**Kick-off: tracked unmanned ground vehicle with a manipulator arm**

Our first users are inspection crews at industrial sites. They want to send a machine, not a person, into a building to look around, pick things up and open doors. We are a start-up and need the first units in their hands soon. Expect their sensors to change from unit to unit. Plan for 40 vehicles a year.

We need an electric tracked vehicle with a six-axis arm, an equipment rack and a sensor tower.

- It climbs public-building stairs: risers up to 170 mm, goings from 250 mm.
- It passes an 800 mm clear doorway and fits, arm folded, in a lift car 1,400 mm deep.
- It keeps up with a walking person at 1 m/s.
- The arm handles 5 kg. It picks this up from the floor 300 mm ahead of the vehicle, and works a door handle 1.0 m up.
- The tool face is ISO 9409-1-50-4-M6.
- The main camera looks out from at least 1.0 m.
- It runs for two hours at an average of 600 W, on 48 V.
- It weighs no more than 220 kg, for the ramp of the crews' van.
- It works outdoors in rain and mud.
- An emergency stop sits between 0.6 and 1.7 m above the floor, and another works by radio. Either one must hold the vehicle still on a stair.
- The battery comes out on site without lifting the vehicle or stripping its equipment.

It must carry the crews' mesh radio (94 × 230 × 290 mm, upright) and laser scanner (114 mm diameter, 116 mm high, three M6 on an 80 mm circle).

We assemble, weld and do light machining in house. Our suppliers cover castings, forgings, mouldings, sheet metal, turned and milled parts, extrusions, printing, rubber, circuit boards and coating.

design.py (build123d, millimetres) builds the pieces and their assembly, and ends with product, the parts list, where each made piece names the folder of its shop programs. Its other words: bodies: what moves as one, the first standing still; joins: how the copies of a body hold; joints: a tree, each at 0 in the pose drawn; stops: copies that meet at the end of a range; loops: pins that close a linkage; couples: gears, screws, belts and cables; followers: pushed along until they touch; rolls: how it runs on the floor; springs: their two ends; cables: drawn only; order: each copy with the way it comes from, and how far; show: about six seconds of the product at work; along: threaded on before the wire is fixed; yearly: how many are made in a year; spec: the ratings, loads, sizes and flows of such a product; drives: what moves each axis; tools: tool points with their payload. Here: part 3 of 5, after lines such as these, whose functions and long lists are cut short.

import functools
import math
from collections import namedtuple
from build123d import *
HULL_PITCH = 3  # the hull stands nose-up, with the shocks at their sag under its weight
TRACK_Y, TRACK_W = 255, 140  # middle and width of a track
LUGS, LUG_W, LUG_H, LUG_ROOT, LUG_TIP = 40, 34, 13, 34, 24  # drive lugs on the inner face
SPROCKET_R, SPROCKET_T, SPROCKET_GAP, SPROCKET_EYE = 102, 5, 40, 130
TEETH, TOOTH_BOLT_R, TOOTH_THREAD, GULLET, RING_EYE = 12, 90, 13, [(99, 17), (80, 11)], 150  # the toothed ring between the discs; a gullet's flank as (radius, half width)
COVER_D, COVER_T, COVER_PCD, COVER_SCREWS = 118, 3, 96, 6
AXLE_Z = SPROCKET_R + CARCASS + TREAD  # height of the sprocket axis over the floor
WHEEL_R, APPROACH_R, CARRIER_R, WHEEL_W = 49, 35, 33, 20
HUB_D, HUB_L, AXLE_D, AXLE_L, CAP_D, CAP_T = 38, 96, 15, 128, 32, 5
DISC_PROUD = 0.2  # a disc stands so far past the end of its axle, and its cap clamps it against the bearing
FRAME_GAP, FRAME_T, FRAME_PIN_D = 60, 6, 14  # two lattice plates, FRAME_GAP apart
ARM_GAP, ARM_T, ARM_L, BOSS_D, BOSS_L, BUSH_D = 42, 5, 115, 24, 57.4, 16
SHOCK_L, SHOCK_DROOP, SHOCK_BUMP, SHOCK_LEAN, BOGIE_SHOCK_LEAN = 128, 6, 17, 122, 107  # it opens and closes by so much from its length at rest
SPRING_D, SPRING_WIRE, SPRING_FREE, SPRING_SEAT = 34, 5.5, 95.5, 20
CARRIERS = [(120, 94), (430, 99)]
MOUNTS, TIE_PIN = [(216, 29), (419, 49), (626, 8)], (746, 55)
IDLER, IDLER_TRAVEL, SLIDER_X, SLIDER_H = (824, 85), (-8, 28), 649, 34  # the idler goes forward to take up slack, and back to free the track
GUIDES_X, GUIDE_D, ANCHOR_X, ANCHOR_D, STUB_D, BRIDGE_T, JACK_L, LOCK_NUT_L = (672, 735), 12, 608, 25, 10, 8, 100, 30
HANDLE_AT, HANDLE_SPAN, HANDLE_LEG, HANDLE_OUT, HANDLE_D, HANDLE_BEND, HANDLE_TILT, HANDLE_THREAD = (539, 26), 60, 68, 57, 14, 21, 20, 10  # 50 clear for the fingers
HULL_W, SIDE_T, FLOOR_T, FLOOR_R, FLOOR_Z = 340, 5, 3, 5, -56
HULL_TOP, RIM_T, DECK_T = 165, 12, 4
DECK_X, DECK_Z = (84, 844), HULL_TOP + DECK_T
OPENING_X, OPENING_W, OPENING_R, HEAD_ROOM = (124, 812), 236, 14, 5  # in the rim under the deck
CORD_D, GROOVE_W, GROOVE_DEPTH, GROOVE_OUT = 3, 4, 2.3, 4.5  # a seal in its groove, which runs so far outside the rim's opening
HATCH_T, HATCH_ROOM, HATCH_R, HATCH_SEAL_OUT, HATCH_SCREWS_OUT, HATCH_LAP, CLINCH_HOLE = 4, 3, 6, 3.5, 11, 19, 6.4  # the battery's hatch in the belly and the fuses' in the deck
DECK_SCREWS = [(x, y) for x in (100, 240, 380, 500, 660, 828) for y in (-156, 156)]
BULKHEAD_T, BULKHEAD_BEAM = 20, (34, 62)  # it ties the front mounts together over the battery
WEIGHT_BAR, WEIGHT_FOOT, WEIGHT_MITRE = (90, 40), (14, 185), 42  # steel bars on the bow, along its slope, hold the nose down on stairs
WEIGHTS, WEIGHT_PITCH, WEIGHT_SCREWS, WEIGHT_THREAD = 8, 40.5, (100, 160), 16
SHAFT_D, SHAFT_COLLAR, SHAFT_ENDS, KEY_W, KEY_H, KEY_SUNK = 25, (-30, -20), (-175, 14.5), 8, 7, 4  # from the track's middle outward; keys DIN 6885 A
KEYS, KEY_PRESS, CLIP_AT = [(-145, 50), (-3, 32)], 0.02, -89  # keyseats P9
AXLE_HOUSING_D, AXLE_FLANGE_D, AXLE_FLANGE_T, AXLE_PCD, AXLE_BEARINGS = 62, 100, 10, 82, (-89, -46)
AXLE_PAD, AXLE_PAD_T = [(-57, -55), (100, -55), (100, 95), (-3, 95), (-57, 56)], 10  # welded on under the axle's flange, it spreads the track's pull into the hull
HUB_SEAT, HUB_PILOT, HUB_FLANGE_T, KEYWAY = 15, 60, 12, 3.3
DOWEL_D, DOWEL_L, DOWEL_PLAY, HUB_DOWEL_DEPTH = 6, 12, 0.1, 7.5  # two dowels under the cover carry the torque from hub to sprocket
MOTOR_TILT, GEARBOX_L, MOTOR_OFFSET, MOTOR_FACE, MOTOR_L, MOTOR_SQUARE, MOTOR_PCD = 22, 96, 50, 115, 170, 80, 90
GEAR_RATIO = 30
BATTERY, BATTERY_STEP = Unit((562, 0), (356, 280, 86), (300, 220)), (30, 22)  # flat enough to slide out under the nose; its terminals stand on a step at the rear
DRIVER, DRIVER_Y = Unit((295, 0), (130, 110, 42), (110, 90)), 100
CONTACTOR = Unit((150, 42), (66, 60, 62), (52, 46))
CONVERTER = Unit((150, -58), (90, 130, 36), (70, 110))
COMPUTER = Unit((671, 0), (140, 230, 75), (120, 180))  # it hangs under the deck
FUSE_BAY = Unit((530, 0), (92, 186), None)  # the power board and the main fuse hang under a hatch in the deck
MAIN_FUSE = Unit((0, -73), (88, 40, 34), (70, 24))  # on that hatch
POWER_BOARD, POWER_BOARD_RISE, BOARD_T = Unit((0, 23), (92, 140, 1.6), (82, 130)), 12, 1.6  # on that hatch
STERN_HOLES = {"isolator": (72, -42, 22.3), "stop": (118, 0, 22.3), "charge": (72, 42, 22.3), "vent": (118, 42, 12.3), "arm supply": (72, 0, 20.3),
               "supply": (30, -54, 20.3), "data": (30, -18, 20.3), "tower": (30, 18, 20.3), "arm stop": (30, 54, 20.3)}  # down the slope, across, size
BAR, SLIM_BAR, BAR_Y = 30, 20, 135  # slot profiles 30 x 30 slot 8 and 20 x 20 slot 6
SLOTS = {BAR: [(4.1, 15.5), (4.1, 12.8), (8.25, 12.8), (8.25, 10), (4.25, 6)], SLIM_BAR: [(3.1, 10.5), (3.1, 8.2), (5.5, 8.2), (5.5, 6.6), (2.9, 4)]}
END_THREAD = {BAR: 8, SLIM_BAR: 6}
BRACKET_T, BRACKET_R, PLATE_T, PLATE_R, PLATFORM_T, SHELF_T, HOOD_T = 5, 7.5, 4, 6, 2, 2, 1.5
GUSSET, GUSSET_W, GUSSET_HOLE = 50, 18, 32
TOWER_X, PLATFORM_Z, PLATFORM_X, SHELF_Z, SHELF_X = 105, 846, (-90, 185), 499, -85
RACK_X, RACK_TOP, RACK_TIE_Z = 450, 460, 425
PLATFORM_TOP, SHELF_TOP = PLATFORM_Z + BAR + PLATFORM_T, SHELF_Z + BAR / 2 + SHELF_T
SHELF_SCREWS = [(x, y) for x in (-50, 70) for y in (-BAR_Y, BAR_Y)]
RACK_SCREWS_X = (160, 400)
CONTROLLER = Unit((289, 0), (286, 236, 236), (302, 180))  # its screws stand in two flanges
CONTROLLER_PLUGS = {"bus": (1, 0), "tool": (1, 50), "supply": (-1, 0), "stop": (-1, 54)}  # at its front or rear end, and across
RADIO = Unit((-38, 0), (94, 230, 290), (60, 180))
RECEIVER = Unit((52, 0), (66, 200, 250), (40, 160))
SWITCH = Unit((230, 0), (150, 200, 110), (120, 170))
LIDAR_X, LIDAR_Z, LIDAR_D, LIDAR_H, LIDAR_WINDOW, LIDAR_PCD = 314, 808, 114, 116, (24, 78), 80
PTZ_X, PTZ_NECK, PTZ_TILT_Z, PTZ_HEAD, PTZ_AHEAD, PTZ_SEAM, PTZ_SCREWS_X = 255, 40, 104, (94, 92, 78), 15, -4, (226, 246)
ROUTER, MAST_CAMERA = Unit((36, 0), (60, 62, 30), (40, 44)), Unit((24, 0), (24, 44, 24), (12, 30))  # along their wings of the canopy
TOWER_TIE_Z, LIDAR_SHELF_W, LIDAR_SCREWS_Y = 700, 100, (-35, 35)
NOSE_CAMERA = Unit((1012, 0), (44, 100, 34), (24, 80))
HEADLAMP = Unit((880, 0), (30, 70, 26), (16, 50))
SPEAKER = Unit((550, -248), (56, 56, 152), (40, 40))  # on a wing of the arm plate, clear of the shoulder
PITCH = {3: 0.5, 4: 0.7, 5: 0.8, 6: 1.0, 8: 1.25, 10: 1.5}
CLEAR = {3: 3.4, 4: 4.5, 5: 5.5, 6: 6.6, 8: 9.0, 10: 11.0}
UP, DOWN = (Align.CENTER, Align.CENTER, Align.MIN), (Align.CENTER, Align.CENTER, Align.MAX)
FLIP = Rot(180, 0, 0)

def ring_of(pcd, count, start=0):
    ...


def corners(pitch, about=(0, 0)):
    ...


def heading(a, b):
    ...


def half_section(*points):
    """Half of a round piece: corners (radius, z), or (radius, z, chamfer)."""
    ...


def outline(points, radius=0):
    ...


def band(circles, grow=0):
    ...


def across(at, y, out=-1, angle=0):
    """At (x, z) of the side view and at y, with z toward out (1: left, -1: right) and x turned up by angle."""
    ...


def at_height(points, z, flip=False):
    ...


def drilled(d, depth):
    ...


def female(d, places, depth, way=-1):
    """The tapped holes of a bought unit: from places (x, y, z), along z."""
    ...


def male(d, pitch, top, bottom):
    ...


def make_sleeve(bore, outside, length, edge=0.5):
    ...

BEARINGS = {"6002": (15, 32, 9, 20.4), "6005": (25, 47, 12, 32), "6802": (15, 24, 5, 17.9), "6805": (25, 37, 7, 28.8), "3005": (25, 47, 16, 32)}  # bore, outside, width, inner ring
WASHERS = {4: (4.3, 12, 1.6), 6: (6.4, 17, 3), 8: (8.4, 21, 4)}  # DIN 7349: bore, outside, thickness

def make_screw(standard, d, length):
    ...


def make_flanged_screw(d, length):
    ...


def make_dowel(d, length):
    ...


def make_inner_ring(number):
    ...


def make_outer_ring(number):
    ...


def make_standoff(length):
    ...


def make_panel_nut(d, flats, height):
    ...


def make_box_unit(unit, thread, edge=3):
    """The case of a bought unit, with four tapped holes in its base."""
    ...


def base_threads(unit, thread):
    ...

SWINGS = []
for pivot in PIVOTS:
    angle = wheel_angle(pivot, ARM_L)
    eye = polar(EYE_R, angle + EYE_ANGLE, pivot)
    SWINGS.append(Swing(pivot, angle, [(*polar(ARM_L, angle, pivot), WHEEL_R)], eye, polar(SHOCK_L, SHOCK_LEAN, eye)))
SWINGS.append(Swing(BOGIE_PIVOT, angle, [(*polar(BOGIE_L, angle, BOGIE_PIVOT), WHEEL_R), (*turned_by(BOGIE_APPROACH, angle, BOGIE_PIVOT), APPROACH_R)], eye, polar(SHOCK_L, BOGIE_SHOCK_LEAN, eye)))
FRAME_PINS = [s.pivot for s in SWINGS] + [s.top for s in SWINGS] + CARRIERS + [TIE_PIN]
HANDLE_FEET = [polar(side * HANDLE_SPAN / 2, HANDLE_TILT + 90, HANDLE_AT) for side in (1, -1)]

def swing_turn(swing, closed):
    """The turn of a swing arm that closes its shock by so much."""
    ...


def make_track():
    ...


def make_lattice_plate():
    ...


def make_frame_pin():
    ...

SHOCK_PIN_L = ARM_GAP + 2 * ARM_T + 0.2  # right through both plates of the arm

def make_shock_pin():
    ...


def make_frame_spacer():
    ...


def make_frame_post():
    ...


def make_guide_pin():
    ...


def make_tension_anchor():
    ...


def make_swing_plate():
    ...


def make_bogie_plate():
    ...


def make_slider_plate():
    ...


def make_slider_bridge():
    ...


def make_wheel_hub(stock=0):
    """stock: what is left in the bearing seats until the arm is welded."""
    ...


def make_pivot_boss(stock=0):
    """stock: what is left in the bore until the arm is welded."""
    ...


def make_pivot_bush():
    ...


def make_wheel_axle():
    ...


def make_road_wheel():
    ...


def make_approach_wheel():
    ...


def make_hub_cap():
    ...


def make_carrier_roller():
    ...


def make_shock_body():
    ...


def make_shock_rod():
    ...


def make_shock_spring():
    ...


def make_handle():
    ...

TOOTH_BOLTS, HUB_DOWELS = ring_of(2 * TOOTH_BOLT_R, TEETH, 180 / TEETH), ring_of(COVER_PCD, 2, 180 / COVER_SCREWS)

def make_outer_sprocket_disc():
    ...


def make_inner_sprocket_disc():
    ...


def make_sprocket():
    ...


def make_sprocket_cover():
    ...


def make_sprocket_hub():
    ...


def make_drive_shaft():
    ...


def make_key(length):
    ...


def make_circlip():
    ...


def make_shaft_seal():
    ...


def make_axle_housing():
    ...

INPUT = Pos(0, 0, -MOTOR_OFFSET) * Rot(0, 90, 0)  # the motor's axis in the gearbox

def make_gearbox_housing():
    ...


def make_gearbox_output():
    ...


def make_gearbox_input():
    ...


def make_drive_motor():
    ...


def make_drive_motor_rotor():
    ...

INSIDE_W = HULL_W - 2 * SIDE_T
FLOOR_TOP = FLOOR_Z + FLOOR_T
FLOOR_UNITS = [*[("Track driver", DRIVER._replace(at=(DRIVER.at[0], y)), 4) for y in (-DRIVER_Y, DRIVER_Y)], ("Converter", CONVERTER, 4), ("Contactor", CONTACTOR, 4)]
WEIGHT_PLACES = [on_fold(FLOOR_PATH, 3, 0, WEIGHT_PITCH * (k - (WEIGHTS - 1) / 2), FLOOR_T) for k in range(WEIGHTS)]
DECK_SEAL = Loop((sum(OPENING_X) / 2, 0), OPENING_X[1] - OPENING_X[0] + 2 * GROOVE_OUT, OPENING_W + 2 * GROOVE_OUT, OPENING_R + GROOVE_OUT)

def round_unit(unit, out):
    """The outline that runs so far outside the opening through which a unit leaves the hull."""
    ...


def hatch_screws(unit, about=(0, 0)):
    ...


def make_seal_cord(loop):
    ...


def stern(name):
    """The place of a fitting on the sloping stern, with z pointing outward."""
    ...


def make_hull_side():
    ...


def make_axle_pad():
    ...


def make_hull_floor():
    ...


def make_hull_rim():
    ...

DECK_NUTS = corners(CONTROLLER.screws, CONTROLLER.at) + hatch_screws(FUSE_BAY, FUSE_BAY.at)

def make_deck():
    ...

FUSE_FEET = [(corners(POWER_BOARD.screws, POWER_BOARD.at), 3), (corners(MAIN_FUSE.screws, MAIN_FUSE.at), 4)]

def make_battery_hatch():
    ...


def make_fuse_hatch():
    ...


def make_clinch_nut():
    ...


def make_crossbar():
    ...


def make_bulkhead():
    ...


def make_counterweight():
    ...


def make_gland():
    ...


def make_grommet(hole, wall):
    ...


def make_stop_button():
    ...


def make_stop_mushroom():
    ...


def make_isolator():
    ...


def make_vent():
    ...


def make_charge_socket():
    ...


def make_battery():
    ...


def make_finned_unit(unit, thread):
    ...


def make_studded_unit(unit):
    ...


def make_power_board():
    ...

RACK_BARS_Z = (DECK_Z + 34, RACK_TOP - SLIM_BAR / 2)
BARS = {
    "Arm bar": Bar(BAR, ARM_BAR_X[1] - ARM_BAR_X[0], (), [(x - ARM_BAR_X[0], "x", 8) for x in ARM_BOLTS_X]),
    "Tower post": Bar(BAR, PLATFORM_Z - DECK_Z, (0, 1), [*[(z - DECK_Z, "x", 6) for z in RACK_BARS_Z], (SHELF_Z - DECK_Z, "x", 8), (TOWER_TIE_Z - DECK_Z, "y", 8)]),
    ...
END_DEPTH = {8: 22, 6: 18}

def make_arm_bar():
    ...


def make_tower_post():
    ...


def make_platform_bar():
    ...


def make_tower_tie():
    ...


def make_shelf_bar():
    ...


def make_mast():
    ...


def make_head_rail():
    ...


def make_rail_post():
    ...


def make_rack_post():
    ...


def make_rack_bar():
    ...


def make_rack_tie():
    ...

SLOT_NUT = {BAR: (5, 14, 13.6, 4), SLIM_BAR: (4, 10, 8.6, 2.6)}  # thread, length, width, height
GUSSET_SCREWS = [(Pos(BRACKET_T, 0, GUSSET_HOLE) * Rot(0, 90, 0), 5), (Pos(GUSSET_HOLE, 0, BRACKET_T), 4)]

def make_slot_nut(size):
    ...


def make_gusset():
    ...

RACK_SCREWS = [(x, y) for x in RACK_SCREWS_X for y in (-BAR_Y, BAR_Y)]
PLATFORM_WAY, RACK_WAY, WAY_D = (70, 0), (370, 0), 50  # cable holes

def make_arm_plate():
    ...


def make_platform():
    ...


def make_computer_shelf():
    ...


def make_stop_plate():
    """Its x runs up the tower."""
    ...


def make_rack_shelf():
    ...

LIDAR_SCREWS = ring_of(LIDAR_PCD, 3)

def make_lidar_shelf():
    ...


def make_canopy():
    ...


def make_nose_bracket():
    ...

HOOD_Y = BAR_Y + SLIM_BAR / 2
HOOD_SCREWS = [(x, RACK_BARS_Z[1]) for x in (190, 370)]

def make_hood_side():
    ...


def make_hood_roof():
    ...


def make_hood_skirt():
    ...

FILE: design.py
# ---------------------------------------------------------------- bought equipment
def make_controller():
    long, wide, high = CONTROLLER.size
    with BuildPart() as case:
        Box(long, wide, high, align=UP)
        fillet(case.edges().filter_by(Axis.Z), 10)
        with BuildSketch():
            RectangleRounded(CONTROLLER.screws[0] + 16, CONTROLLER.screws[1] + 24, 4)
            with Locations(*corners(CONTROLLER.screws)):
                Circle(CLEAR[5] / 2, mode=Mode.SUBTRACT)
        extrude(amount=PLATE_T)

        with Locations(*[Pos(end * long / 2, y, 50) * Rot(0, 90 * end, 0) for end, y in CONTROLLER_PLUGS.values()]):
            Cylinder(11, 6, align=UP)
    return case.part


def make_upright_unit(unit, thread):
    """A fanless box, with cooling fins down both narrow sides."""
    with BuildPart() as case:
        add(make_box_unit(unit, thread))
        for y in (-unit.size[1] / 2, unit.size[1] / 2):
            with Locations((0, y, unit.size[2] / 2)), GridLocations(10, 1, int(unit.size[0] / 10) - 1, 1):
                Box(5, 12, unit.size[2] - 30, mode=Mode.SUBTRACT)
    return case.part


def make_camera_box(unit, thread, lenses):
    with BuildPart() as case:
        add(make_box_unit(unit, thread))
        with Locations(*[Pos(unit.size[0] / 2, y, unit.size[2] / 2) * Rot(0, 90, 0) for y in lenses]):
            Cylinder(0.33 * unit.size[2], 4, align=UP)
    return case.part


def make_speaker():
    high = SPEAKER.size[2]
    with BuildPart() as horn:
        revolve(half_section((0, 10), (19, 10), (19, 55), (30, 80), (42, 102), (42, 118), (35, 138), (35, high - 14), (38, high - 12), (38, high - 8), (16, high), (0, high)), Axis.Z)
        add(make_box_unit(SPEAKER._replace(size=(*SPEAKER.size[:2], 14)), 4, 5))
    return horn.part


def make_lidar_base():
    with BuildPart() as base:
        revolve(half_section((0, 0), (LIDAR_D / 2, 0, 2), (LIDAR_D / 2, LIDAR_WINDOW[0]), (0, LIDAR_WINDOW[0])), Axis.Z)
        with Locations(*at_height(LIDAR_SCREWS, 0, flip=True)):
            drilled(6, 12)
    return base.part


def make_lidar_window():
    with BuildPart() as window:
        revolve(half_section((0, LIDAR_WINDOW[0]), (LIDAR_D / 2 - 0.5, LIDAR_WINDOW[0]), (LIDAR_D / 2 - 1.5, LIDAR_WINDOW[1]), (0, LIDAR_WINDOW[1])), Axis.Z)
    return window.part


def make_lidar_top():
    with BuildPart() as top:
        revolve(Plane.XZ * outline([(0, LIDAR_WINDOW[1]), (LIDAR_D / 2 - 1, LIDAR_WINDOW[1]), (LIDAR_D / 2 - 1.5, LIDAR_H, 7), (0, LIDAR_H)]), Axis.Z)
    return top.part


def make_camera_base():
    with BuildPart() as base:
        revolve(Plane.XZ * outline([(0, 0), (36, 0), (54, 24, 6), (34, PTZ_NECK), (10.1, PTZ_NECK), (10.1, 30), (16.1, 30), (16.1, 22), (0, 22)]), Axis.Z)
        extrude(Plane.XZ * outline([(40, 18), (64, 34), (64, 16), (68, 16), (68, 42), (88, 38, 2), (88, 42, 2), (58, 54, 5), (36, 34)]), amount=12, both=True)  # the lamp's arm
        extrude(Plane.XZ * outline([(-42, 20), (-36, 34), (-54, 48, 3), (-64, 46, 3), (-62, 30, 3)]), amount=10, both=True)  # the ear for a second lamp
        with Locations(*[Pos(x - PTZ_X, 0) * FLIP for x in PTZ_SCREWS_X]):
            drilled(6, 14)
    return base.part


def make_camera_lamp():
    with BuildPart() as lamp:
        with Locations(Pos(68, 0, 26) * Rot(0, 90, 0)):
            Cylinder(11, 18, align=UP)
        chamfer(lamp.edges().sort_by(Axis.X)[-1], 2)
    return lamp.part


def make_camera_turret():
    with BuildPart() as turret:
        revolve(half_section((0, 22.2), (16, 22.2), (16, 29.8), (10, 29.8), (10, PTZ_NECK + 0.3), (24, PTZ_NECK + 0.3), (18, PTZ_NECK + 12), (0, PTZ_NECK + 12)), Axis.Z)
        extrude(Plane.XZ * band([(0, PTZ_TILT_Z, 12), (6, PTZ_NECK + 18, 9)]), amount=14, both=True)
        with Locations(across((0, PTZ_TILT_Z), 0)):
            Cylinder(6, 56)
    return turret.part


def make_camera_head():
    with BuildPart() as head:  # about its tilt axis
        with Locations((PTZ_AHEAD, 0)):
            Box(*PTZ_HEAD)
        fillet(head.edges(), 20)
        with BuildSketch(Plane.YZ.offset(PTZ_SEAM)):  # the seam between its two shells
            RectangleRounded(PTZ_HEAD[1] + 2, PTZ_HEAD[2] + 2, 21)
            RectangleRounded(PTZ_HEAD[1] - 2, PTZ_HEAD[2] - 2, 19, mode=Mode.SUBTRACT)
        extrude(amount=1, mode=Mode.SUBTRACT)
        extrude(Plane.XZ * band([(0, 0, 13), (-44, -42, 12), (34, -50, 18)]), amount=14.2, both=True, mode=Mode.SUBTRACT)
        with Locations(Rot(90, 0, 0)):
            Cylinder(6.05, 56.4, mode=Mode.SUBTRACT)
    return head.part


def make_camera_lens():
    with BuildPart() as lens:
        with Locations(Pos(PTZ_AHEAD - PTZ_HEAD[0] / 2, 0, 0) * Rot(0, -90, 0)):
            Cylinder(16, 32, align=UP)
        with Locations(Pos(PTZ_AHEAD - PTZ_HEAD[0] / 2 - 32, 0, 0) * Rot(0, -90, 0)):
            drilled(26, 5)
    return lens.part


def make_antenna(lean, steps):
    """A rod on an M12 stud; it leans forward above its knuckle, and steps are (diameter, height)."""
    rod = [corner for (d, top), low in zip(steps, [0] + [top for _, top in steps]) for corner in ((d / 2, low), (d / 2, top))]
    with BuildPart() as antenna:
        revolve(half_section((0, -12), (6, -12), (6, 0), (9, 0), (9, 12), (6.5, 16), (6.5, 44), (0, 44)), Axis.Z)
        add(Pos(0, 0, 38) * Rot(0, lean, 0) * revolve(half_section((0, 0), *rod[:-1], (*rod[-1], 1.2), (0, steps[-1][1])), Axis.Z, mode=Mode.PRIVATE))
    return antenna.part


# ---------------------------------------------------------------- the parts list, and the bench on which it goes together
PIECES, SHAPES, PLACES = {}, {}, {}
BODIES, JOINS, JOINTS, STOPS, LOOPS, COUPLES, FOLLOWERS, SPRINGS, DRIVES, CABLES = {"hull": []}, [], [], [], [], [], [], [], [], []
HULL = Pos(0, 0, AXLE_Z) * Rot(0, -HULL_PITCH, 0)
X, Y, Z = Vector(1, 0, 0), Vector(0, 1, 0), Vector(0, 0, 1)
ALUMINIUM, SHEET, PROFILE, CASTING = "aluminium 6061-T6", "aluminium 5052-H32", "aluminium 6063-T6", "aluminium A356"
PALE, BLACK, ORANGE, WHITE = "#d3dce0 paint", "#1b1b1f paint", "#e8801c paint", "#f2f2f4 paint"
SILVER, LIGHT, DARK = "anodised aluminium", "#d3dce0 anodised", "#1e1e22 anodised"
SCREWS = {"Cap": ("ISO4762", "blackened steel"), "Button": ("ISO7380", "blackened steel"), "Bright": ("ISO7380", "stainless steel"),
          "Sunk": ("ISO10642", "stainless steel"), "Jacking": ("ISO4017", "zinc steel")}
PATCH = ", nylon patch"  # on screws that touch polycarbonate or ASA, which liquid thread lock would crack


def made(name, shape, material, finish, **more):
    PIECES[name], SHAPES[name] = {"folder": shape.__name__[5:], "material": material, "finish": finish, **more}, shape


def bought(name, what, shape, *sizes, **more):
    PIECES[name], SHAPES[name] = {"bought": what, **more}, functools.partial(shape, *sizes)
    return name


def point(place, *xyz):
    return [round(v, 4) for v in (place * Pos(*xyz or (0, 0, 0))).position]


def direction(place, way=Z):
    return [round(v, 7) for v in (place * Pos(way)).position - place.position]


def join(kind, copies, to):
    JOINS.extend([copy, to, kind] for copy in ([copies] if isinstance(copies, str) else copies))


def joint(name, on, place, kind="hinge", **more):
    """A joint about or along z of place; the body that it moves has its name."""
    JOINTS.append({"name": name, "type": kind, "on": on, "moves": more.pop("moves", name), "at": point(place), "axis": direction(place), **more})


class Bench:
    """What is built aside as one group. Places and directions are in the bench's frame."""

    def __init__(self, name, frame, body="hull"):
        self.name, self.frame, self.body, self.steps = name, frame, body, []

    def lay(self, piece, place, body=None):
        PLACES.setdefault(piece, []).append(self.frame * place)
        copy = f"{piece}-{len(PLACES[piece])}"
        BODIES.setdefault(body or self.body, []).append(copy)
        return copy

    def step(self, copies, way, travel):
        """way: the side that it comes from, or a list of straight moves from its place outward."""
        moves = {"path": [direction(self.frame, move) for move in way]} if isinstance(way, list) else {"from": direction(self.frame, way), "travel": travel}
        self.steps.append({"put": copies, **(moves if any("put" in step for step in self.steps) else {})})
        return copies

    def put(self, piece, place=Location(), way=None, travel=150, body=None):
        """One copy; it comes from way, or else along its own z."""
        return self.step([self.lay(piece, place, body)], Vector(direction(place)) if way is None else way, travel)[0]

    def put_all(self, piece, places, way=None, travel=150, body=None):
        return self.step([self.lay(piece, place, body) for place in places], Vector(direction(places[0])) if way is None else way, travel)

    def screws(self, kind, d, length, places, body=None, way=None, lock=", thread lock"):
        standard, finish = SCREWS[kind]
        name = bought(f"{kind} screw M{d}x{length}{lock}", f"{standard} M{d}x{length}", make_screw, standard, d, length, finish=finish)
        return self.put_all(name, places, way, length + 4, body)

    def bearing(self, number, place, shaft, housing, shaft_body, housing_body, way=None):
        names = {ring: f"Bearing {number} {ring} ring" for ring in ("inner", "outer")}
        rings = [self.lay(names[ring] if names[ring] in PIECES else bought(names[ring], f"BEARING {number}", shape, number), place, body)
                 for ring, shape, body in (("inner", make_inner_ring, shaft_body), ("outer", make_outer_ring, housing_body))]
        self.step(rings, Vector(direction(place)) if way is None else way, 80)
        for ring, seat in zip(rings, (shaft, housing)):
            if seat:
                join("press", ring, seat)
        return rings

    def mount(self, other, way, travel=250):
        self.steps.append({"group": other.name, "steps": other.steps})
        self.step(["@" + other.name], way, travel)


def copies(piece):
    shape = SHAPES[piece]()
    return [shape.moved(place) for place in PLACES[piece]]


# ---------------------------------------------------------------- chassis
made("Hull side", make_hull_side, SHEET, BLACK)
made("Axle pad", make_axle_pad, ALUMINIUM, BLACK)
made("Hull floor", make_hull_floor, SHEET, BLACK)
made("Hull rim", make_hull_rim, ALUMINIUM, BLACK)
made("Deck", make_deck, SHEET, "aluminium")
made("Battery hatch", make_battery_hatch, SHEET, BLACK)
made("Fuse hatch", make_fuse_hatch, SHEET, "aluminium")
made("Crossbar", make_crossbar, ALUMINIUM, BLACK)
made("Bulkhead", make_bulkhead, ALUMINIUM, BLACK)
made("Counterweight", make_counterweight, "mild steel S235", "zinc steel")
made("Lattice plate", make_lattice_plate, ALUMINIUM, LIGHT)
made("Frame pin", make_frame_pin, "stainless steel 303", "stainless steel")
made("Shock pin", make_shock_pin, "stainless steel 303", "stainless steel")
made("Guide pin", make_guide_pin, "stainless steel 303", "stainless steel")
made("Tension anchor", make_tension_anchor, "stainless steel 303", "stainless steel")
made("Frame spacer", make_frame_spacer, ALUMINIUM, DARK)
made("Frame post", make_frame_post, ALUMINIUM, BLACK)
made("Swing plate", make_swing_plate, "structural steel S355", PALE)
made("Bogie plate", make_bogie_plate, "structural steel S355", PALE)
made("Slider plate", make_slider_plate, "structural steel S355", PALE)
made("Slider bridge", make_slider_bridge, "structural steel S355", PALE)
made("Wheel hub", make_wheel_hub, "structural steel S355", PALE)
made("Pivot boss", make_pivot_boss, "structural steel S355", PALE)
made("Wheel axle", make_wheel_axle, "steel C45", "zinc steel")
made("Road wheel", make_road_wheel, "PA6", "#d2d0d2 plastic")
made("Approach wheel", make_approach_wheel, "PA6", "#d2d0d2 plastic")
made("Hub cap", make_hub_cap, ALUMINIUM, DARK)
made("Carrier roller", make_carrier_roller, "acetal (POM)", "#d2d0d2 plastic")
made("Handle", make_handle, "stainless steel 304", "stainless steel")
made("Outer sprocket disc", make_outer_sprocket_disc, ALUMINIUM, DARK)
made("Inner sprocket disc", make_inner_sprocket_disc, ALUMINIUM, DARK)
made("Sprocket", make_sprocket, ALUMINIUM, DARK)
made("Sprocket cover", make_sprocket_cover, SHEET, LIGHT)
made("Sprocket hub", make_sprocket_hub, "aluminium 7075-T6", DARK)
made("Drive shaft", make_drive_shaft, "alloy steel 42CrMo4", "blackened steel")
made("Axle housing", make_axle_housing, ALUMINIUM, DARK)
made("Power board", make_power_board, "FR4", "green")
SHOCK = f"coil-over shock absorber, {SHOCK_L + SHOCK_DROOP} mm between eyes, stroke {SHOCK_DROOP + SHOCK_BUMP}, spring 46 N/mm, {SPRING_FREE} long free and {SHOCK_L + SHOCK_DROOP - 2 * SPRING_SEAT} fitted"
GEARBOX = f"right-angle planetary gearbox, {GEAR_RATIO} to 1, 110 N m, hollow shaft 25"
MOTOR = "brushless servo motor 48 V 750 W, 2.4 N m, 3000 rpm, 80 frame, with Hall sensors, encoder and 4 N m spring-applied brake, coil 24 V 10 W"
STOP = "sealed emergency stop mushroom button for a 22 mm hole, latching, two NC contacts"
bought("Track", f"endless rubber track with steel cord, {TRACK_W} wide, {LUGS} drive lugs and two rows of guide horns", make_track, material="rubber", finish="black rubber", grams=7400)
bought("Pivot bush", "flanged plain bush 14 x 16 x 12, flange 22, plastic", make_pivot_bush, material="filled pa6 with solid lubricant", finish="dark grey plastic", grams=1.1)
bought("Lock nut", f"long hexagon nut DIN 6334 M10 x {LOCK_NUT_L}", make_panel_nut, 10, 17, LOCK_NUT_L, material="steel", finish="zinc steel", grams=42, threads=female(10, [(0, 0, 0)], LOCK_NUT_L, 1))
bought("Shock body", SHOCK, make_shock_body, material="aluminium", finish=DARK, grams=95)
bought("Shock rod", SHOCK, make_shock_rod, material="steel", finish="blackened steel", grams=85)
bought("Shock spring", SHOCK, make_shock_spring, material="spring steel", finish="black paint", grams=175)
bought("Gearbox housing", GEARBOX, make_gearbox_housing, material="aluminium", finish="grey paint", grams=2700)
bought("Gearbox output", GEARBOX, make_gearbox_output, material="alloy steel", finish="steel", grams=700)
bought("Gearbox input", GEARBOX, make_gearbox_input, material="alloy steel", finish="steel", grams=450)
PIECES["Gearbox housing"]["threads"] = female(8, [(*p, 0) for p in ring_of(AXLE_PCD, 4, 45)], 18) + [
    {"male": False, "d": 5, "pitch": PITCH[5], "from": point(INPUT, *p, MOTOR_FACE), "to": point(INPUT, *p, MOTOR_FACE - 14)} for p in ring_of(MOTOR_PCD, 4, 45)]
bought("Drive motor", MOTOR, make_drive_motor, material="aluminium", finish="black paint", grams=2500)
bought("Drive motor rotor", MOTOR, make_drive_motor_rotor, material="steel", finish="steel", grams=900)
for ring, shape, grams in (("inner", make_inner_ring, 35), ("outer", make_outer_ring, 75)):
    bought(f"Bearing 3005 {ring} ring", "sealed double-row angular contact ball bearing 3005-2RS, 25 x 47 x 16", shape, "3005", material="bearing steel", finish="steel", grams=grams)
bought("Shaft seal", "rotary shaft seal 30 x 47 x 7, type AS, nbr", make_shaft_seal, material="rubber", finish="black rubber", grams=15)
bought("Circlip", "external circlip DIN 471, 25 x 1.2", make_circlip, material="spring steel", finish="blackened steel", grams=1.9, flexible=True)
for _, length in KEYS:
    bought(f"Key {length}", f"parallel key DIN 6885 A 8 x 7 x {length}", make_key, length, material="steel C45", finish="steel", grams=0.42 * length)
bought("Battery", "lithium iron phosphate battery 48 V 30 Ah with management board, protection and thermistor", make_battery, material="steel case", finish="#24467a paint", grams=13000, threads=base_threads(BATTERY, 5))
bought("Track driver", "brushless servo driver 48 V, 25 A, 60 A peak, CAN, with two-channel safe torque off, precharge, and a brake output on a 24 V supply of its own", make_finned_unit, DRIVER, 4, material="aluminium", finish=DARK, grams=600, threads=base_threads(DRIVER, 4))
bought("Converter", "DC-DC converter 48 V to 24 V, 360 W", make_finned_unit, CONVERTER, 4, material="aluminium", finish="aluminium", grams=550, threads=base_threads(CONVERTER, 4))
bought("Contactor", "DC contactor 100 A with mirror contact, coil 24 V 2 W", make_studded_unit, CONTACTOR, material="pbt", finish="black plastic", grams=330, threads=base_threads(CONTACTOR, 4))
bought("Main fuse", "bolt-down fuse 60 A 58 V in its holder", make_studded_unit, MAIN_FUSE, material="pbt", finish="black plastic", grams=120, threads=base_threads(MAIN_FUSE, 4))
bought("Stop button", STOP, make_stop_button, material="pa6", finish="yellow plastic", grams=42, threads=male(22, 1.5, -0.5, -15))
bought("Stop mushroom", STOP, make_stop_mushroom, material="pa6", finish="red plastic", grams=14)
bought("Isolator", "sealed battery isolator switch 100 A 60 V, rear mounting, 22 mm hole", make_isolator, material="pa6", finish="black plastic", grams=110, threads=male(22, 1.5, 16, 0.5))
bought("Charge socket", "sealed panel socket 3 pins, 60 V 20 A, 22 mm hole", make_charge_socket, material="zinc", finish="nickel", grams=45, threads=male(22, 1.5, -0.5, -15))
for name, insert in (("Cable gland", "for 6 to 12 mm"), ("Twin gland", "with an insert for two leads of 5 mm")):
    bought(name, f"long-thread nylon cable gland M20 {insert}", make_gland, material="pa6", finish="black plastic", grams=11, threads=male(20, 1.5, -0.5, -14))
bought("Vent", "screw-in membrane vent M12 x 1.5 with its seal", make_vent, material="pa6", finish="black plastic", grams=2.5, threads=male(12, 1.5, -0.5, -10))
bought("Dowel", f"ISO2338 {DOWEL_D}x{DOWEL_L}", make_dowel, DOWEL_D, DOWEL_L)
bought("Washer M10", "ISO7089 M10", make_sleeve, 10.5, 20, 2, 0.1, finish="blackened steel")
FLANGED = bought("Flanged screw M8x16, thread lock", "flanged button head screw M8 x 16, class 10.9", make_flanged_screw, 8, 16, material="alloy steel", finish="blackened steel", grams=10, threads=male(8, PITCH[8], 0, -16))
bought("Clinch nut", "CLINCH M5", make_clinch_nut, finish="stainless steel")
bought("Board post", "brass board post 12 long, tapped M3 right through", make_panel_nut, 3, 5.5, POWER_BOARD_RISE, material="brass", finish="brass", grams=2, threads=female(3, [(0, 0, 0)], POWER_BOARD_RISE, 1))
for d, flats, height in ((22, 27, 6), (20, 24, 5), (12, 16, 3)):
    bought(f"Panel nut M{d}", f"panel nut M{d} x 1.5", make_panel_nut, d, flats, height, material="brass", finish="nickel", grams=round(0.007 * height * (flats ** 2 - 0.9 * d ** 2), 1),
           threads=[{"male": False, "d": d, "pitch": 1.5, "from": [0, 0, 0], "to": [0, 0, height]}])


def standoffs(bench, length, places):
    name = bought(f"Board pillar {length}", f"brass board pillar {length} long, M3 stud and M3 hole", make_standoff, length, material="brass", finish="brass",
                  grams=0.2 * length, threads=male(3, 0.5, 0, -6) + female(3, [(0, 0, length)], 7))
    return bench.put_all(name, places, travel=60)


def panel_fitting(bench, parts, place, wall, d, then=()):
    """A fitting through a wall, and its nut behind it."""
    fitted = bench.step([bench.lay(piece, place, body) for piece, body in parts], Vector(direction(place)), 60)
    bench.put(f"Panel nut M{d}", place * Pos(0, 0, -wall) * FLIP, [Vector(direction(place)) * -42, *then])
    return fitted


def fit_wheel(bench, hub, at, name, on):
    """A live axle in two bearings."""
    axle = bench.put("Wheel axle", across(at, 0), body=name)
    for out in (-1, 1):
        bench.bearing("6002", across(at, out * (HUB_L / 2 - BEARINGS["6002"][2]), out), axle, hub, name, on)
    joint(name, on, bench.frame * across(at, 0, 1))


def fit_disc(bench, wheel, name, out, y=0):
    """One disc of a twin wheel; y is the middle of the track on this bench."""
    seat = AXLE_L / 2 + DISC_PROUD
    disc = bench.put("Road wheel" if wheel[2] == WHEEL_R else "Approach wheel", across(wheel, y + out * HUB_L / 2, out), travel=60, body=name)
    bench.put("Hub cap", across(wheel, y + out * seat, out), travel=30, body=name)
    bench.screws("Button", 8, 16, [across(wheel, y + out * (seat + CAP_T), out)], name)
    return disc

def swing_arm(frame, swing, side, k):
    """A welded arm with its bushes, axles and shock; returns the bench and its wheels."""
    bogie = len(swing.wheels) > 1
    name = f"{side} bogie" if bogie else f"{side} swing arm {k}"
    bench = Bench(name, frame, name)
    plate = "Bogie plate" if bogie else "Swing plate"
    plates = [bench.put(plate, across(swing.pivot, -ARM_GAP / 2, -1, swing.angle))]
    boss = bench.put("Pivot boss", across(swing.pivot, 0))
    hubs = bench.put_all("Wheel hub", [across(wheel, 0) for wheel in swing.wheels])
    plates.append(bench.put(plate, across(swing.pivot, ARM_GAP / 2 + ARM_T, -1, swing.angle), Y))
    for plate in plates:
        join("weld", [boss, *hubs], plate)  # MIG fillets
    for out in (-1, 1):
        join("press", bench.put("Pivot bush", across(swing.pivot, out * BOSS_L / 2, out), travel=40), boss)
    names = [f"{side} road wheel {k}", f"{side} approach wheel"]
    wheels = list(zip(swing.wheels, names))
    for hub, (wheel, wheel_name) in zip(hubs, wheels):
        fit_wheel(bench, hub, wheel, wheel_name, name)

    damper, rod = f"{side} shock {k}", f"{side} shock rod {k}"
    top = Pos(swing.top[0], 0, swing.top[1]) * Rot(0, 90 - heading(swing.eye, swing.top), 0)
    shock = Bench(damper, frame, name)
    parts = shock.step([shock.lay("Shock body", top, damper), shock.lay("Shock rod", top * Pos(0, 0, -SHOCK_L) * FLIP, rod), shock.lay("Shock spring", top * Pos(0, 0, SPRING_SEAT - SHOCK_L), damper)], Z, 0)
    bench.mount(shock, Vector(direction(top)))
    bench.put("Shock pin", across(swing.eye, 0), travel=70)
    for out in (-1, 1):
        bench.put(FLANGED, across(swing.eye, out * SHOCK_PIN_L / 2, out), travel=20)
    strokes = [-SHOCK_DROOP, SHOCK_BUMP]
    turns = [swing_turn(swing, closed) for closed in strokes]
    joint(name, "hull", frame * across(swing.pivot, 0, -1 if bogie else 1), range=turns)
    joint(damper, "hull", frame * across(swing.top, 0))
    joint(rod, damper, frame * top, "slide", range=strokes)
    LOOPS.append({"between": [rod, name], "at": point(frame * across(swing.eye, 0)), "axis": direction(frame, Y)})
    SPRINGS.append({"copy": parts[2], "from": [damper, point(frame * top, 0, 0, -SPRING_SEAT)], "to": [rod, point(frame * top, 0, 0, SPRING_SEAT - SHOCK_L)]})
    STOPS.extend({"joint": j, "at": at, "between": parts[:2]} for j, ends in ((name, turns), (rod, strokes)) for at in ends)
    return bench, wheels


def side_frame(side, out):
    """The sprung wheels of one track between their lattice plates; out points away from the hull."""
    frame = HULL * Pos(0, out * TRACK_Y, 0)
    bench, face = Bench(f"{side} side frame", frame), FRAME_GAP / 2 + FRAME_T
    plate_at = lambda side_y: across((0, 0), face if side_y > 0 else FRAME_T - face)
    bench.put("Lattice plate", plate_at(-out))
    bench.put_all("Frame pin", [across(p, 0, out) for p in FRAME_PINS])
    bench.put_all(FLANGED, [across(p, -out * face, -out) for p in FRAME_PINS], travel=20)
    rollers = []
    for k, at in enumerate(CARRIERS, 1):
        name = f"{side} carrier roller {k}"
        rollers.append((name, bench.put("Carrier roller", across(at, 0, out), body=name)))
        joint(name, "hull", frame * across(at, 0, 1))
    wheels = []
    for k, swing in enumerate(SWINGS, 1):
        arm, its_wheels = swing_arm(frame, swing, side, k)
        bench.mount(arm, Y * out)
        wheels += its_wheels

    name, jack = f"{side} tensioner", f"{side} jacking screw"
    slider = Bench(name, frame, name)
    plates = [slider.put("Slider plate", across(IDLER, ARM_T + 0.5 - FRAME_GAP / 2))]
    hub = slider.put("Wheel hub", across(IDLER, 0))
    bridge = slider.put("Slider bridge", Pos(SLIDER_X, 0, IDLER[1]) * Rot(0, 90, 0), Y)
    plates.append(slider.put("Slider plate", across(IDLER, FRAME_GAP / 2 - 0.5), Y))
    for plate in plates:
        join("weld", [hub, bridge], plate)
    wheels.append(((*IDLER, WHEEL_R), f"{side} idler"))
    fit_wheel(slider, hub, IDLER, f"{side} idler", name)
    bench.mount(slider, Z)
    guides = bench.put_all("Guide pin", [across((x, IDLER[1]), 0, out) for x in GUIDES_X])
    anchor = bench.put("Tension anchor", across((ANCHOR_X, IDLER[1]), 0, out))
    screw_at, lock = Pos(SLIDER_X - JACK_L, 0, IDLER[1]) * Rot(0, -90, 0), f"{side} lock nut"
    jacking = Bench(jack, frame, jack)
    screw, = jacking.screws("Jacking", 10, JACK_L, [screw_at], lock="")
    nut = jacking.put("Lock nut", Pos(ANCHOR_X - ANCHOR_D / 2, 0, IDLER[1]) * Rot(0, -90, 0), X, JACK_L, lock)
    bench.mount(jacking, [X * -55, Z * 150])
    turns = lambda travel: round(360 * travel / PITCH[10])
    joint(jack, "hull", frame * screw_at, "screw", pitch=PITCH[10], range=[turns(t) for t in IDLER_TRAVEL], after={lock: turns(1 - IDLER_TRAVEL[0])}, holds_by=[nut, anchor])
    joint(lock, jack, frame * screw_at, "screw", pitch=PITCH[10], range=[0, turns(1 - IDLER_TRAVEL[0])], holds_by=[nut, anchor])
    joint(name, "hull", frame * screw_at, "slide", range=list(IDLER_TRAVEL))
    FOLLOWERS.append({"joint": name, "between": [bridge, screw], "toward": 1})  # the track's pull holds the slider against the screw
    STOPS.extend({"joint": name, "at": at, "between": [plates[0], guides[0]]} for at in IDLER_TRAVEL)

    bench.put_all("Frame spacer", [across(p, -out * FRAME_GAP / 2, out) for p in MOUNTS])
    outer = Bench(f"{side} outer plate", frame)
    outer.put("Lattice plate", plate_at(out))
    outer.put("Handle", across(HANDLE_AT, out * face, out, HANDLE_TILT))
    outer.screws("Button", 6, 14, [across(p, out * FRAME_GAP / 2, -out) for p in HANDLE_FEET])
    bench.mount(outer, Y * out)
    bench.put_all(FLANGED, [across(p, out * face, out) for p in FRAME_PINS], travel=20)
    return bench, rollers, [(wheel, name, fit_disc(bench, wheel, name, -out)) for wheel, name in wheels]


def track_drive(robot, side, out):
    """Axle, gearbox, motor and sprocket hub of one side."""
    name, rotor = f"{side} sprocket", f"{side} drive motor"
    axis = across((0, 0), out * TRACK_Y, out)
    axle = Bench(f"{side} axle", HULL * axis)
    housing = axle.put("Axle housing", Rot(0, 0, -out * MOTOR_TILT))
    rings = [axle.bearing(number, Pos(0, 0, z), None, housing, name, "hull", way)[0] for number, z, way in zip(("6005", "3005"), AXLE_BEARINGS, (-Z, Z))]
    shaft = axle.put("Drive shaft", travel=200, body=name)
    join("press", rings, shaft)
    join("press", axle.put("Shaft seal", Pos(0, 0, SHAFT_COLLAR[0] + 1), travel=60), housing)
    join("snap", axle.put("Circlip", Pos(0, 0, CLIP_AT - 1.2), -Z, 110, name), shaft)
    for z, length in KEYS:
        join("press", axle.put(f"Key {length}", Pos(SHAFT_D / 2 - KEY_SUNK, 0, z) * Rot(0, 90, 0), travel=60, body=name), shaft)

    wall = across((0, 0), out * INSIDE_W / 2, out, MOTOR_TILT)
    drive = Bench(f"{side} gear motor", HULL * wall)
    _, output, pinion = drive.step([drive.lay("Gearbox housing", Location()), drive.lay("Gearbox output", Rot(0, 0, out * MOTOR_TILT), name), drive.lay("Gearbox input", INPUT, rotor)], Z, 0)
    face = INPUT * Pos(0, 0, MOTOR_FACE)
    motor = drive.step([drive.lay("Drive motor", face), drive.lay("Drive motor rotor", face, rotor)], X, 80)
    drive.screws("Cap", 5, 20, [face * Pos(*p, 10) for p in ring_of(MOTOR_PCD, 4, 45)])
    robot.mount(drive, [Y * -56 * out, X.rotate(Axis.Y, -25) * 200, Z * 300])
    robot.mount(axle, Y * out)
    robot.screws("Cap", 8, 40, [wall * Pos(*p, SIDE_T + AXLE_PAD_T + AXLE_FLANGE_T) for p in ring_of(AXLE_PCD, 4, 45)])
    joint(name, "hull", HULL * across((0, 0), out * TRACK_Y, 1))
    joint(rotor, "hull", HULL * wall * face)
    COUPLES.append({"follows": rotor, "drive": name, "ratio": GEAR_RATIO, "between": [pinion, output], "unit": True})
    DRIVES.append({"joint": name, "by": motor, "rated": 65, "peak": 150, "speed": 600, "brake": True})

    hub = robot.put("Sprocket hub", axis, body=name)
    join("press", robot.put_all("Dowel", [axis * p for p in at_height(HUB_DOWELS, SPROCKET_GAP / 2 - HUB_DOWEL_DEPTH)], travel=20, body=name), hub)
    robot.put("Hub cap", axis * Pos(0, 0, HUB_SEAT), body=name)
    robot.screws("Button", 8, 20, [axis * Pos(0, 0, HUB_SEAT + CAP_T)], name)


def running_gear(robot, side, out):
    """Side frame, sprocket and track of one side; returns the sprocket."""
    name, axis, face = f"{side} sprocket", across((0, 0), out * TRACK_Y, out), TRACK_Y + FRAME_GAP / 2 + FRAME_T
    bench, rollers, wheels = side_frame(side, out)
    robot.mount(bench, Y * out)
    robot.put_all("Washer M10", [across(p, out * face, out) for p in MOUNTS], travel=20)
    robot.screws("Cap", 10, 150, [across(p, out * (face + 2), out) for p in MOUNTS])
    toothed = Bench(f"{side} toothed wheel", HULL * axis, name)
    ring = toothed.put("Sprocket")
    for piece, turn, bolts in (("Outer sprocket disc", Location(), TOOTH_BOLTS), ("Inner sprocket disc", Rot(0, 0, 360 / TEETH) * FLIP, TOOTH_BOLTS[::2])):
        toothed.put(piece, turn * Pos(0, 0, SPROCKET_GAP / 2))
        toothed.screws("Cap", 8, 16, [turn * p for p in at_height(bolts, SPROCKET_GAP / 2 + SPROCKET_T)])
    robot.mount(toothed, Y * out)
    track = robot.lay("Track", across((0, 0), out * TRACK_Y))
    robot.steps.append({"put": [track], "in_place": "wound"})  # it is endless: with the idler drawn back and the outer discs off, it goes on from the side together with the toothed wheel
    robot.put("Sprocket cover", axis * Pos(0, 0, SPROCKET_GAP / 2 + SPROCKET_T), body=name)
    robot.screws("Bright", 6, 20, [axis * p for p in at_height(ring_of(COVER_PCD, COVER_SCREWS), SPROCKET_GAP / 2 + SPROCKET_T + COVER_T)], name)
    for wheel, wheel_name, _ in wheels:
        fit_disc(robot, wheel, wheel_name, out, out * TRACK_Y)
    COUPLES.extend({"follows": follower, "drive": name, "between": [disc, ring], "belt": track} for *_, follower, disc in rollers + wheels)
    return ring


def bolt_down(bench, piece, unit, thread, z, wall, way=None, **lock):
    """A unit on a plate, held by four screws from below."""
    bench.put(piece, Pos(*unit.at, z), way, 320)
    bench.screws("Button", thread, 2 * round(wall / 2 + 0.8 * thread), at_height(corners(unit.screws, unit.at), z - wall, flip=True), **lock)


def seal_cord(bench, name, loop, face):
    """A ring in its groove; face is the place of the grooved piece's top."""
    length = round(2 * (loop.long + loop.wide) - (8 - 2 * math.pi) * loop.radius)
    bought(name, f"endless seal of round silicone cord {CORD_D} mm, 40 Shore A, {length} long", make_seal_cord, loop, material="silicone", finish="black rubber", grams=round(0.008 * length, 1))
    bench.put(name, face * Pos(*loop.at, -GROOVE_DEPTH / 2), travel=30)


def hatch(name, unit, face):
    """A hatch with its seal; face is the middle of the opening, with z pointing into the hull."""
    bench = Bench(name.lower(), HULL * face)
    bench.put(name, Pos(0, 0, -HATCH_T))
    seal_cord(bench, f"{name} seal", round_unit(unit, HATCH_SEAL_OUT), Location())
    return bench


def shut(robot, bench, unit, face):
    robot.mount(bench, -Vector(direction(face)), 100)
    robot.screws("Sunk", 5, 12, [face * p for p in at_height(hatch_screws(unit), -HATCH_T, flip=True)])


# The hull is one TIG weldment, tight all round. The axle flanges, and all screws through its floor, hatches and deck, are set in sealant
SIDES = (("right", -1), ("left", 1))
BELLY, FUSE_HATCH = Pos(*BATTERY.at, FLOOR_Z), Pos(*FUSE_BAY.at, DECK_Z) * FLIP
robot = Bench("robot", HULL)
floor = robot.put("Hull floor")
join("press", robot.put_all("Clinch nut", at_height(hatch_screws(BATTERY, BATTERY.at), FLOOR_TOP), travel=20), floor)
walls = [robot.put("Hull side", across((0, 0), out * HULL_W / 2 + SIDE_T * (out < 0)), Y * out) for _, out in SIDES]
ties = [*robot.put_all("Crossbar", [across(at, 0) for at in MOUNTS[:-1]], Z, 250), robot.put("Bulkhead", Plane.YZ.offset(MOUNTS[-1][0] - BULKHEAD_T / 2).location, Z, 250)]
rim = robot.put("Hull rim", Pos(0, 0, HULL_TOP - RIM_T))
join("weld", [rim, ties[-1]], floor)
for wall, (_, out) in zip(walls, SIDES):
    join("weld", [floor, rim, *ties, *robot.put_all("Frame post", [across(p, out * HULL_W / 2, out) for p in MOUNTS], travel=20)], wall)
    join("weld", robot.put("Axle pad", across((0, 0), out * HULL_W / 2 + AXLE_PAD_T * (out > 0)), Y * out, 20), wall)  # all round, with a plug through both bores
for place in sorted(WEIGHT_PLACES, key=lambda place: -abs(place.position.Y)):
    under_rim = abs(place.position.Y) + WEIGHT_BAR[1] / 2 > OPENING_W / 2
    robot.put("Counterweight", place, [X * -90, *[Y * -place.position.Y] * under_rim, Z * 250])
    robot.screws("Button", 8, 16, [place * Pos(along, 0, -FLOOR_T) * FLIP for along in WEIGHT_SCREWS])
for side, out in SIDES:
    track_drive(robot, side, out)
robot.put("Isolator", stern("isolator") * Pos(0, 0, -FLOOR_T), [Vector(direction(stern("isolator"))) * -34, X * 130, Z * 250])
robot.put("Panel nut M22", stern("isolator"), travel=40)
for name, parts in (("stop", [("Stop button", "hull"), ("Stop mushroom", "stop button")]), ("charge", [("Charge socket", "hull")]), ("vent", [("Vent", "hull")]),
                    ("arm supply", [("Twin gland", "hull")]), *[(name, [("Cable gland", "hull")]) for name in ("supply", "data", "tower", "arm stop")]):
    panel_fitting(robot, parts, stern(name), FLOOR_T, round(STERN_HOLES[name][2]), [X * 150, Z * 250])
joint("stop button", "hull", HULL * stern("stop") * FLIP, "slide", range=[0, 5], holds_by=["Stop mushroom-1", "Stop button-1"])
for piece, unit, thread in FLOOR_UNITS:  # each between the motors, past the crossbar and out through the rim
    inward = Y * math.copysign(abs(unit.at[1]) + unit.size[1] / 2 - (INSIDE_W / 2 - GEARBOX_L - 1), -unit.at[1])
    moves = [Z * 44, inward] if unit.at[0] > MOUNTS[0][0] else [Z * 4, inward, Z * 110, X * 30]
    bolt_down(robot, piece, unit, thread, FLOOR_TOP, FLOOR_T, [*moves, Z * 300])
battery = hatch("Battery hatch", BATTERY, BELLY)  # lowered to the ground on its hatch, the battery slides out forward
battery.put("Battery")
battery.screws("Sunk", 5, 12, at_height(corners(BATTERY.screws), -HATCH_T, flip=True))
shut(robot, battery, BATTERY, BELLY)
WHEELS = [[f"{side} sprocket", running_gear(robot, side, out)] for side, out in SIDES]

# ---------------------------------------------------------------- deck, rack and tower
for name, shape, finish in (("Arm bar", make_arm_bar, SILVER), ("Tower post", make_tower_post, DARK), ("Platform bar", make_platform_bar, DARK), ("Tower tie", make_tower_tie, DARK),
                            ("Shelf bar", make_shelf_bar, DARK), ("Mast", make_mast, SILVER), ("Head rail", make_head_rail, DARK), ("Rail post", make_rail_post, DARK),
                            ("Rack post", make_rack_post, SILVER), ("Rack bar", make_rack_bar, SILVER), ("Rack tie", make_rack_tie, SILVER)):
    made(name, shape, PROFILE, finish)  # the stock comes anodised; its cut ends stay bare
made("Arm plate", make_arm_plate, ALUMINIUM, SILVER)
made("Platform", make_platform, SHEET, BLACK)
made("Computer shelf", make_computer_shelf, SHEET, BLACK)
made("Stop plate", make_stop_plate, SHEET, BLACK)
made("Rack shelf", make_rack_shelf, SHEET, SILVER)
made("Lidar shelf", make_lidar_shelf, SHEET, BLACK)
made("Canopy", make_canopy, SHEET, WHITE)
made("Nose bracket", make_nose_bracket, SHEET, SILVER)
made("Hood side", make_hood_side, "PC", "#eceef3 plastic")
made("Hood roof", make_hood_roof, "PC", "#eceef3 plastic")
made("Hood skirt", make_hood_skirt, "PC", "clear")
for size, (thread, long, wide, high) in SLOT_NUT.items():
    bought(f"Slot nut M{thread}", f"slide-in slot nut M{thread} for profile {size}", make_slot_nut, size, material="steel", finish="zinc steel", grams=round(0.007 * long * wide * high, 1), threads=female(thread, [(0, 0, 0)], high))
bought("Nut M8", "ISO4032 M8", make_panel_nut, 8, 13, 6.8, finish="stainless steel")
bought("Arm controller", "robot arm control box 48 V 400 W, CAN, two-channel stop input, with brake chopper, in a sealed case without fan", make_controller, material="aluminium case", finish="#26262c paint", grams=6500)
bought("Gusset", f"die-cast corner bracket {GUSSET} x {GUSSET} x {GUSSET_W} for slot profile", make_gusset, material="aluminium", finish="black paint", grams=32)
bought("Computer", "fanless industrial computer 24 V 90 W with CAN, digital inputs and inertial sensor", make_finned_unit, COMPUTER, 6, material="aluminium", finish=DARK, grams=3600, threads=base_threads(COMPUTER, 6))
POE = "powered over Ethernet"
bought("Radio", f"outdoor mesh radio 20 W, three antenna ports, {POE}", make_upright_unit, RADIO, 4, material="aluminium", finish=DARK, grams=1500, threads=base_threads(RADIO, 4))
bought("Stop receiver", "radio stop receiver 24 V 3 W with two safety contacts, in a sealed case", make_box_unit, RECEIVER, 4, 6, material="abs case", finish="#2a2a30 plastic", grams=650, threads=base_threads(RECEIVER, 4))
bought("Network switch", "Ethernet switch, 24 V supply, 16 ports, 150 W of power over Ethernet at 30 W a port", make_finned_unit, SWITCH, 4, material="aluminium", finish="grey paint", grams=1100, threads=base_threads(SWITCH, 4))
bought("Router", f"outdoor 5G router with satellite receiver, 6 W, {POE}", make_box_unit, ROUTER, 3, 8, material="asa", finish="white plastic", grams=160, threads=base_threads(ROUTER, 3))
bought("Mast camera", f"network camera 3 W, {POE}", make_camera_box, MAST_CAMERA, 3, [0], material="aluminium", finish="black paint", grams=60, threads=base_threads(MAST_CAMERA, 3))
bought("Nose camera", f"stereo depth camera 4 W, {POE}", make_camera_box, NOSE_CAMERA, 4, [-30, 30], material="aluminium", finish="grey paint", grams=220, threads=base_threads(NOSE_CAMERA, 4))
bought("Headlamp", f"sealed LED work lamp 10 W, {POE}", make_camera_box, HEADLAMP, 3, [-22, 0, 22], material="aluminium", finish="black paint", grams=110, threads=base_threads(HEADLAMP, 3))
bought("Loudspeaker", f"network horn loudspeaker with amplifier 15 W, {POE}", make_speaker, material="asa", finish="#2b242c plastic", grams=520, threads=base_threads(SPEAKER, 4))
LIDAR, PTZ = f"spinning laser scanner, 40 lines, 18 W, {POE}", f"pan and tilt camera 15 W with servo motors, encoders, slip ring and lamp, {POE}"
bought("Lidar base", LIDAR, make_lidar_base, material="aluminium", finish="#d8dadd paint", grams=450, threads=female(6, [(*p, 0) for p in LIDAR_SCREWS], 12, 1))
bought("Lidar window", LIDAR, make_lidar_window, material="pc", finish="#1c56b4 plastic", grams=750)
bought("Lidar top", LIDAR, make_lidar_top, material="aluminium", finish="#d8dadd paint", grams=280)
bought("Camera base", PTZ, make_camera_base, material="aluminium", finish=WHITE, grams=380, threads=female(6, [(x - PTZ_X, 0, 0) for x in PTZ_SCREWS_X], 14, 1))
bought("Camera lamp", PTZ, make_camera_lamp, material="aluminium", finish="black paint", grams=20)
bought("Camera turret", PTZ, make_camera_turret, material="aluminium", finish="#c9c4d2 paint", grams=170)
bought("Camera head", PTZ, make_camera_head, material="asa", finish="#f3eef5 plastic", grams=420)
bought("Camera lens", PTZ, make_camera_lens, material="aluminium", finish="black paint", grams=50)
for name, lean, steps, finish in (("Long antenna", -3.8, [(11, 125), (16, 220), (14, 400), (16, 424)], "#8d9096 plastic"), ("Rod antenna", 0, [(10, 176), (13, 192)], "black plastic"),
                                  ("Tall rod antenna", 0, [(8, 258), (12, 276)], "black plastic"), ("Whip antenna", 90, [(9, 40), (5, 294)], "black plastic")):
    bought(name, f"{name.lower()} on an M12 bulkhead stud", make_antenna, lean, steps, material="glass fibre", finish=finish, grams=0.4 * steps[-1][1], threads=male(12, 1.5, -0.5, -12))
FORWARD, SIDEWAYS = Rot(0, 90, 0), Rot(-90, 0, 0)  # a bar along x, and one along y


def slotted(bench, piece, place, way, nuts, body=None):
    """A bar with slot nuts slid in from its end; nuts are places on its faces, with z outward."""
    group, size = Bench(f"{piece.lower()} {len(PLACES.get(piece, [])) + 1} with nuts", bench.frame), BARS[piece].size
    group.put(piece, place)
    group.put_all(f"Slot nut M{SLOT_NUT[size][0]}", [p * Pos(0, 0, SLOTS[size][1][1] - size / 2) for p in nuts], Vector(direction(place)), BARS[piece].length + 20)
    bench.mount(group, way)


def washers(bench, d, places):
    """Thick washers, which bridge a slot or spread the load on plastic; returns the places on top of them."""
    bore, outside, t = WASHERS[d]
    bench.put_all(bought(f"Washer M{d}", f"thick washer DIN 7349 M{d}, {outside} x {t}", make_sleeve, bore, outside, t, 0.1, material="stainless steel", finish="stainless steel",
                         grams=round(0.0062 * t * (outside ** 2 - bore ** 2), 1)), places, travel=20)
    return [place * Pos(0, 0, t) for place in places]


def end_screws(bench, size, through, places, on_slot=False):
    """Button screws that reach through so much into the tapped ends of bars."""
    d = END_THREAD[size]
    bench.screws("Button", d, 5 * int((through + WASHERS[d][2] * on_slot + END_DEPTH[d] - 2) / 5), washers(bench, d, places) if on_slot else places)


def grommet(bench, plate, at, z, wall):
    name = bought(f"Grommet {wall}", f"open grommet for a {WAY_D} mm hole in {wall} mm sheet", make_grommet, WAY_D, wall, material="rubber EPDM", finish="black rubber", grams=4)
    join("snap", bench.put(name, Pos(*at, z), travel=30), plate)


deck = Bench("deck", HULL)
lid = deck.put("Deck", Pos(0, 0, DECK_Z - DECK_T))
join("press", deck.put_all("Clinch nut", at_height(DECK_NUTS, DECK_Z - DECK_T, flip=True), travel=20), lid)
deck.put("Computer", Pos(*COMPUTER.at, DECK_Z - DECK_T) * FLIP)
deck.screws("Button", 6, 14, at_height(corners(COMPUTER.screws, COMPUTER.at), DECK_Z))
deck.put("Arm controller", Pos(*CONTROLLER.at, DECK_Z))
deck.screws("Button", 5, 12, at_height(corners(CONTROLLER.screws, CONTROLLER.at), DECK_Z + PLATE_T))
for _, out in SIDES:
    y = out * BAR_Y
    corner = Pos(TOWER_X + BAR / 2, y, RACK_BARS_Z[0] + SLIM_BAR / 2)
    post_nut, bar_nut = [corner * place * Pos(0, 0, -BRACKET_T) for place, _ in GUSSET_SCREWS]
    slotted(deck, "Tower post", Pos(TOWER_X, y, DECK_Z), Z, [post_nut])
    end_screws(deck, BAR, DECK_T, at_height([(TOWER_X, y)], DECK_Z - DECK_T, flip=True))
    slotted(deck, "Rack bar", Pos(TOWER_X + BAR / 2, y, RACK_BARS_Z[0]) * FORWARD, Y * out, [bar_nut])
    deck.put("Gusset", corner, Y * out)
    for place, d in GUSSET_SCREWS:
        deck.screws("Button", d, 2 * d + 2, [corner * place])
    slotted(deck, "Rack bar", Pos(TOWER_X + BAR / 2, y, RACK_BARS_Z[1]) * FORWARD, Y * out,
            at_height([(x, y) for x in RACK_SCREWS_X], RACK_TOP) + [across(p, out * HOOD_Y, out) for p in HOOD_SCREWS])
    end_screws(deck, SLIM_BAR, BAR, [Pos(TOWER_X - BAR / 2, y, z) * FORWARD * FLIP for z in RACK_BARS_Z], on_slot=True)
    deck.put("Rack post", Pos(RACK_X, y, DECK_Z), X)
    end_screws(deck, SLIM_BAR, DECK_T, at_height([(RACK_X, y)], DECK_Z - DECK_T, flip=True))
    end_screws(deck, SLIM_BAR, SLIM_BAR, [Pos(RACK_X + SLIM_BAR / 2, y, z) * FORWARD for z in RACK_BARS_Z], on_slot=True)
    slotted(deck, "Shelf bar", Pos(SHELF_X, y, SHELF_Z) * FORWARD, -X, at_height([p for p in SHELF_SCREWS if p[1] == y], SHELF_Z + BAR / 2))
    end_screws(deck, BAR, BAR, [Pos(TOWER_X + BAR / 2, y, SHELF_Z) * FORWARD], on_slot=True)
deck.put("Rack tie", Pos(RACK_X, SLIM_BAR / 2 - BAR_Y, RACK_TIE_Z) * SIDEWAYS, X)
deck.put("Tower tie", Pos(TOWER_X, BAR / 2 - BAR_Y, TOWER_TIE_Z) * SIDEWAYS, X)
for _, out in SIDES:
    end_screws(deck, SLIM_BAR, SLIM_BAR, [across((RACK_X, RACK_TIE_Z), out * HOOD_Y, out)], on_slot=True)
    end_screws(deck, BAR, BAR, [across((TOWER_X, TOWER_TIE_Z), out * (BAR_Y + BAR / 2), out)], on_slot=True)
seal_cord(robot, "Deck seal", DECK_SEAL, Pos(0, 0, HULL_TOP))
robot.mount(deck, Z)
robot.screws("Button", 6, 16, at_height(DECK_SCREWS, DECK_Z))
fuses, ((board_feet, _), (fuse_feet, _)) = hatch("Fuse hatch", FUSE_BAY, FUSE_HATCH), FUSE_FEET
fuses.put_all("Board post", at_height(board_feet, 0))
fuses.screws("Sunk", 3, 10, at_height(board_feet, -HATCH_T, flip=True))
fuses.put("Power board", Pos(*POWER_BOARD.at, POWER_BOARD_RISE))
fuses.screws("Button", 3, 6, at_height(board_feet, POWER_BOARD_RISE + BOARD_T))
fuses.put("Main fuse", Pos(*MAIN_FUSE.at, 0))
fuses.screws("Sunk", 4, 10, at_height(fuse_feet, -HATCH_T, flip=True))
shut(robot, fuses, FUSE_BAY, FUSE_HATCH)

shelf = Bench("computer shelf", HULL)
shelf.put("Computer shelf", Pos(0, 0, SHELF_Z + BAR / 2))
for piece, unit in (("Radio", RADIO), ("Stop receiver", RECEIVER)):
    bolt_down(shelf, piece, unit, 4, SHELF_TOP, SHELF_T)
robot.mount(shelf, Z, 400)
robot.screws("Button", 5, 10, at_height(SHELF_SCREWS, SHELF_TOP))
shelf = Bench("rack shelf", HULL)
grommet(shelf, shelf.put("Rack shelf", Pos(0, 0, RACK_TOP)), RACK_WAY, RACK_TOP, SHELF_T)
bolt_down(shelf, "Network switch", SWITCH, 4, RACK_TOP + SHELF_T, SHELF_T)
robot.mount(shelf, Z, 450)
robot.screws("Button", 4, 8, washers(robot, 4, at_height(RACK_SCREWS, RACK_TOP + SHELF_T)))

hood = Bench("rain hood", HULL)
roof = hood.put("Hood roof")
for _, out in SIDES:
    side = hood.put("Hood side", across((0, 0), out * HOOD_Y + HOOD_T * (out > 0)), Y * out)
    join("glue", [roof, hood.put("Hood skirt", across((0, 0), out * (HOOD_Y + HOOD_T) + HOOD_T * (out > 0)), Y * out)], side)  # solvent cement
robot.mount(hood, Z, 700)
for _, out in SIDES:
    robot.screws("Bright", 4, 8, washers(robot, 4, [across(p, out * (HOOD_Y + HOOD_T), out) for p in HOOD_SCREWS]), lock=PATCH)
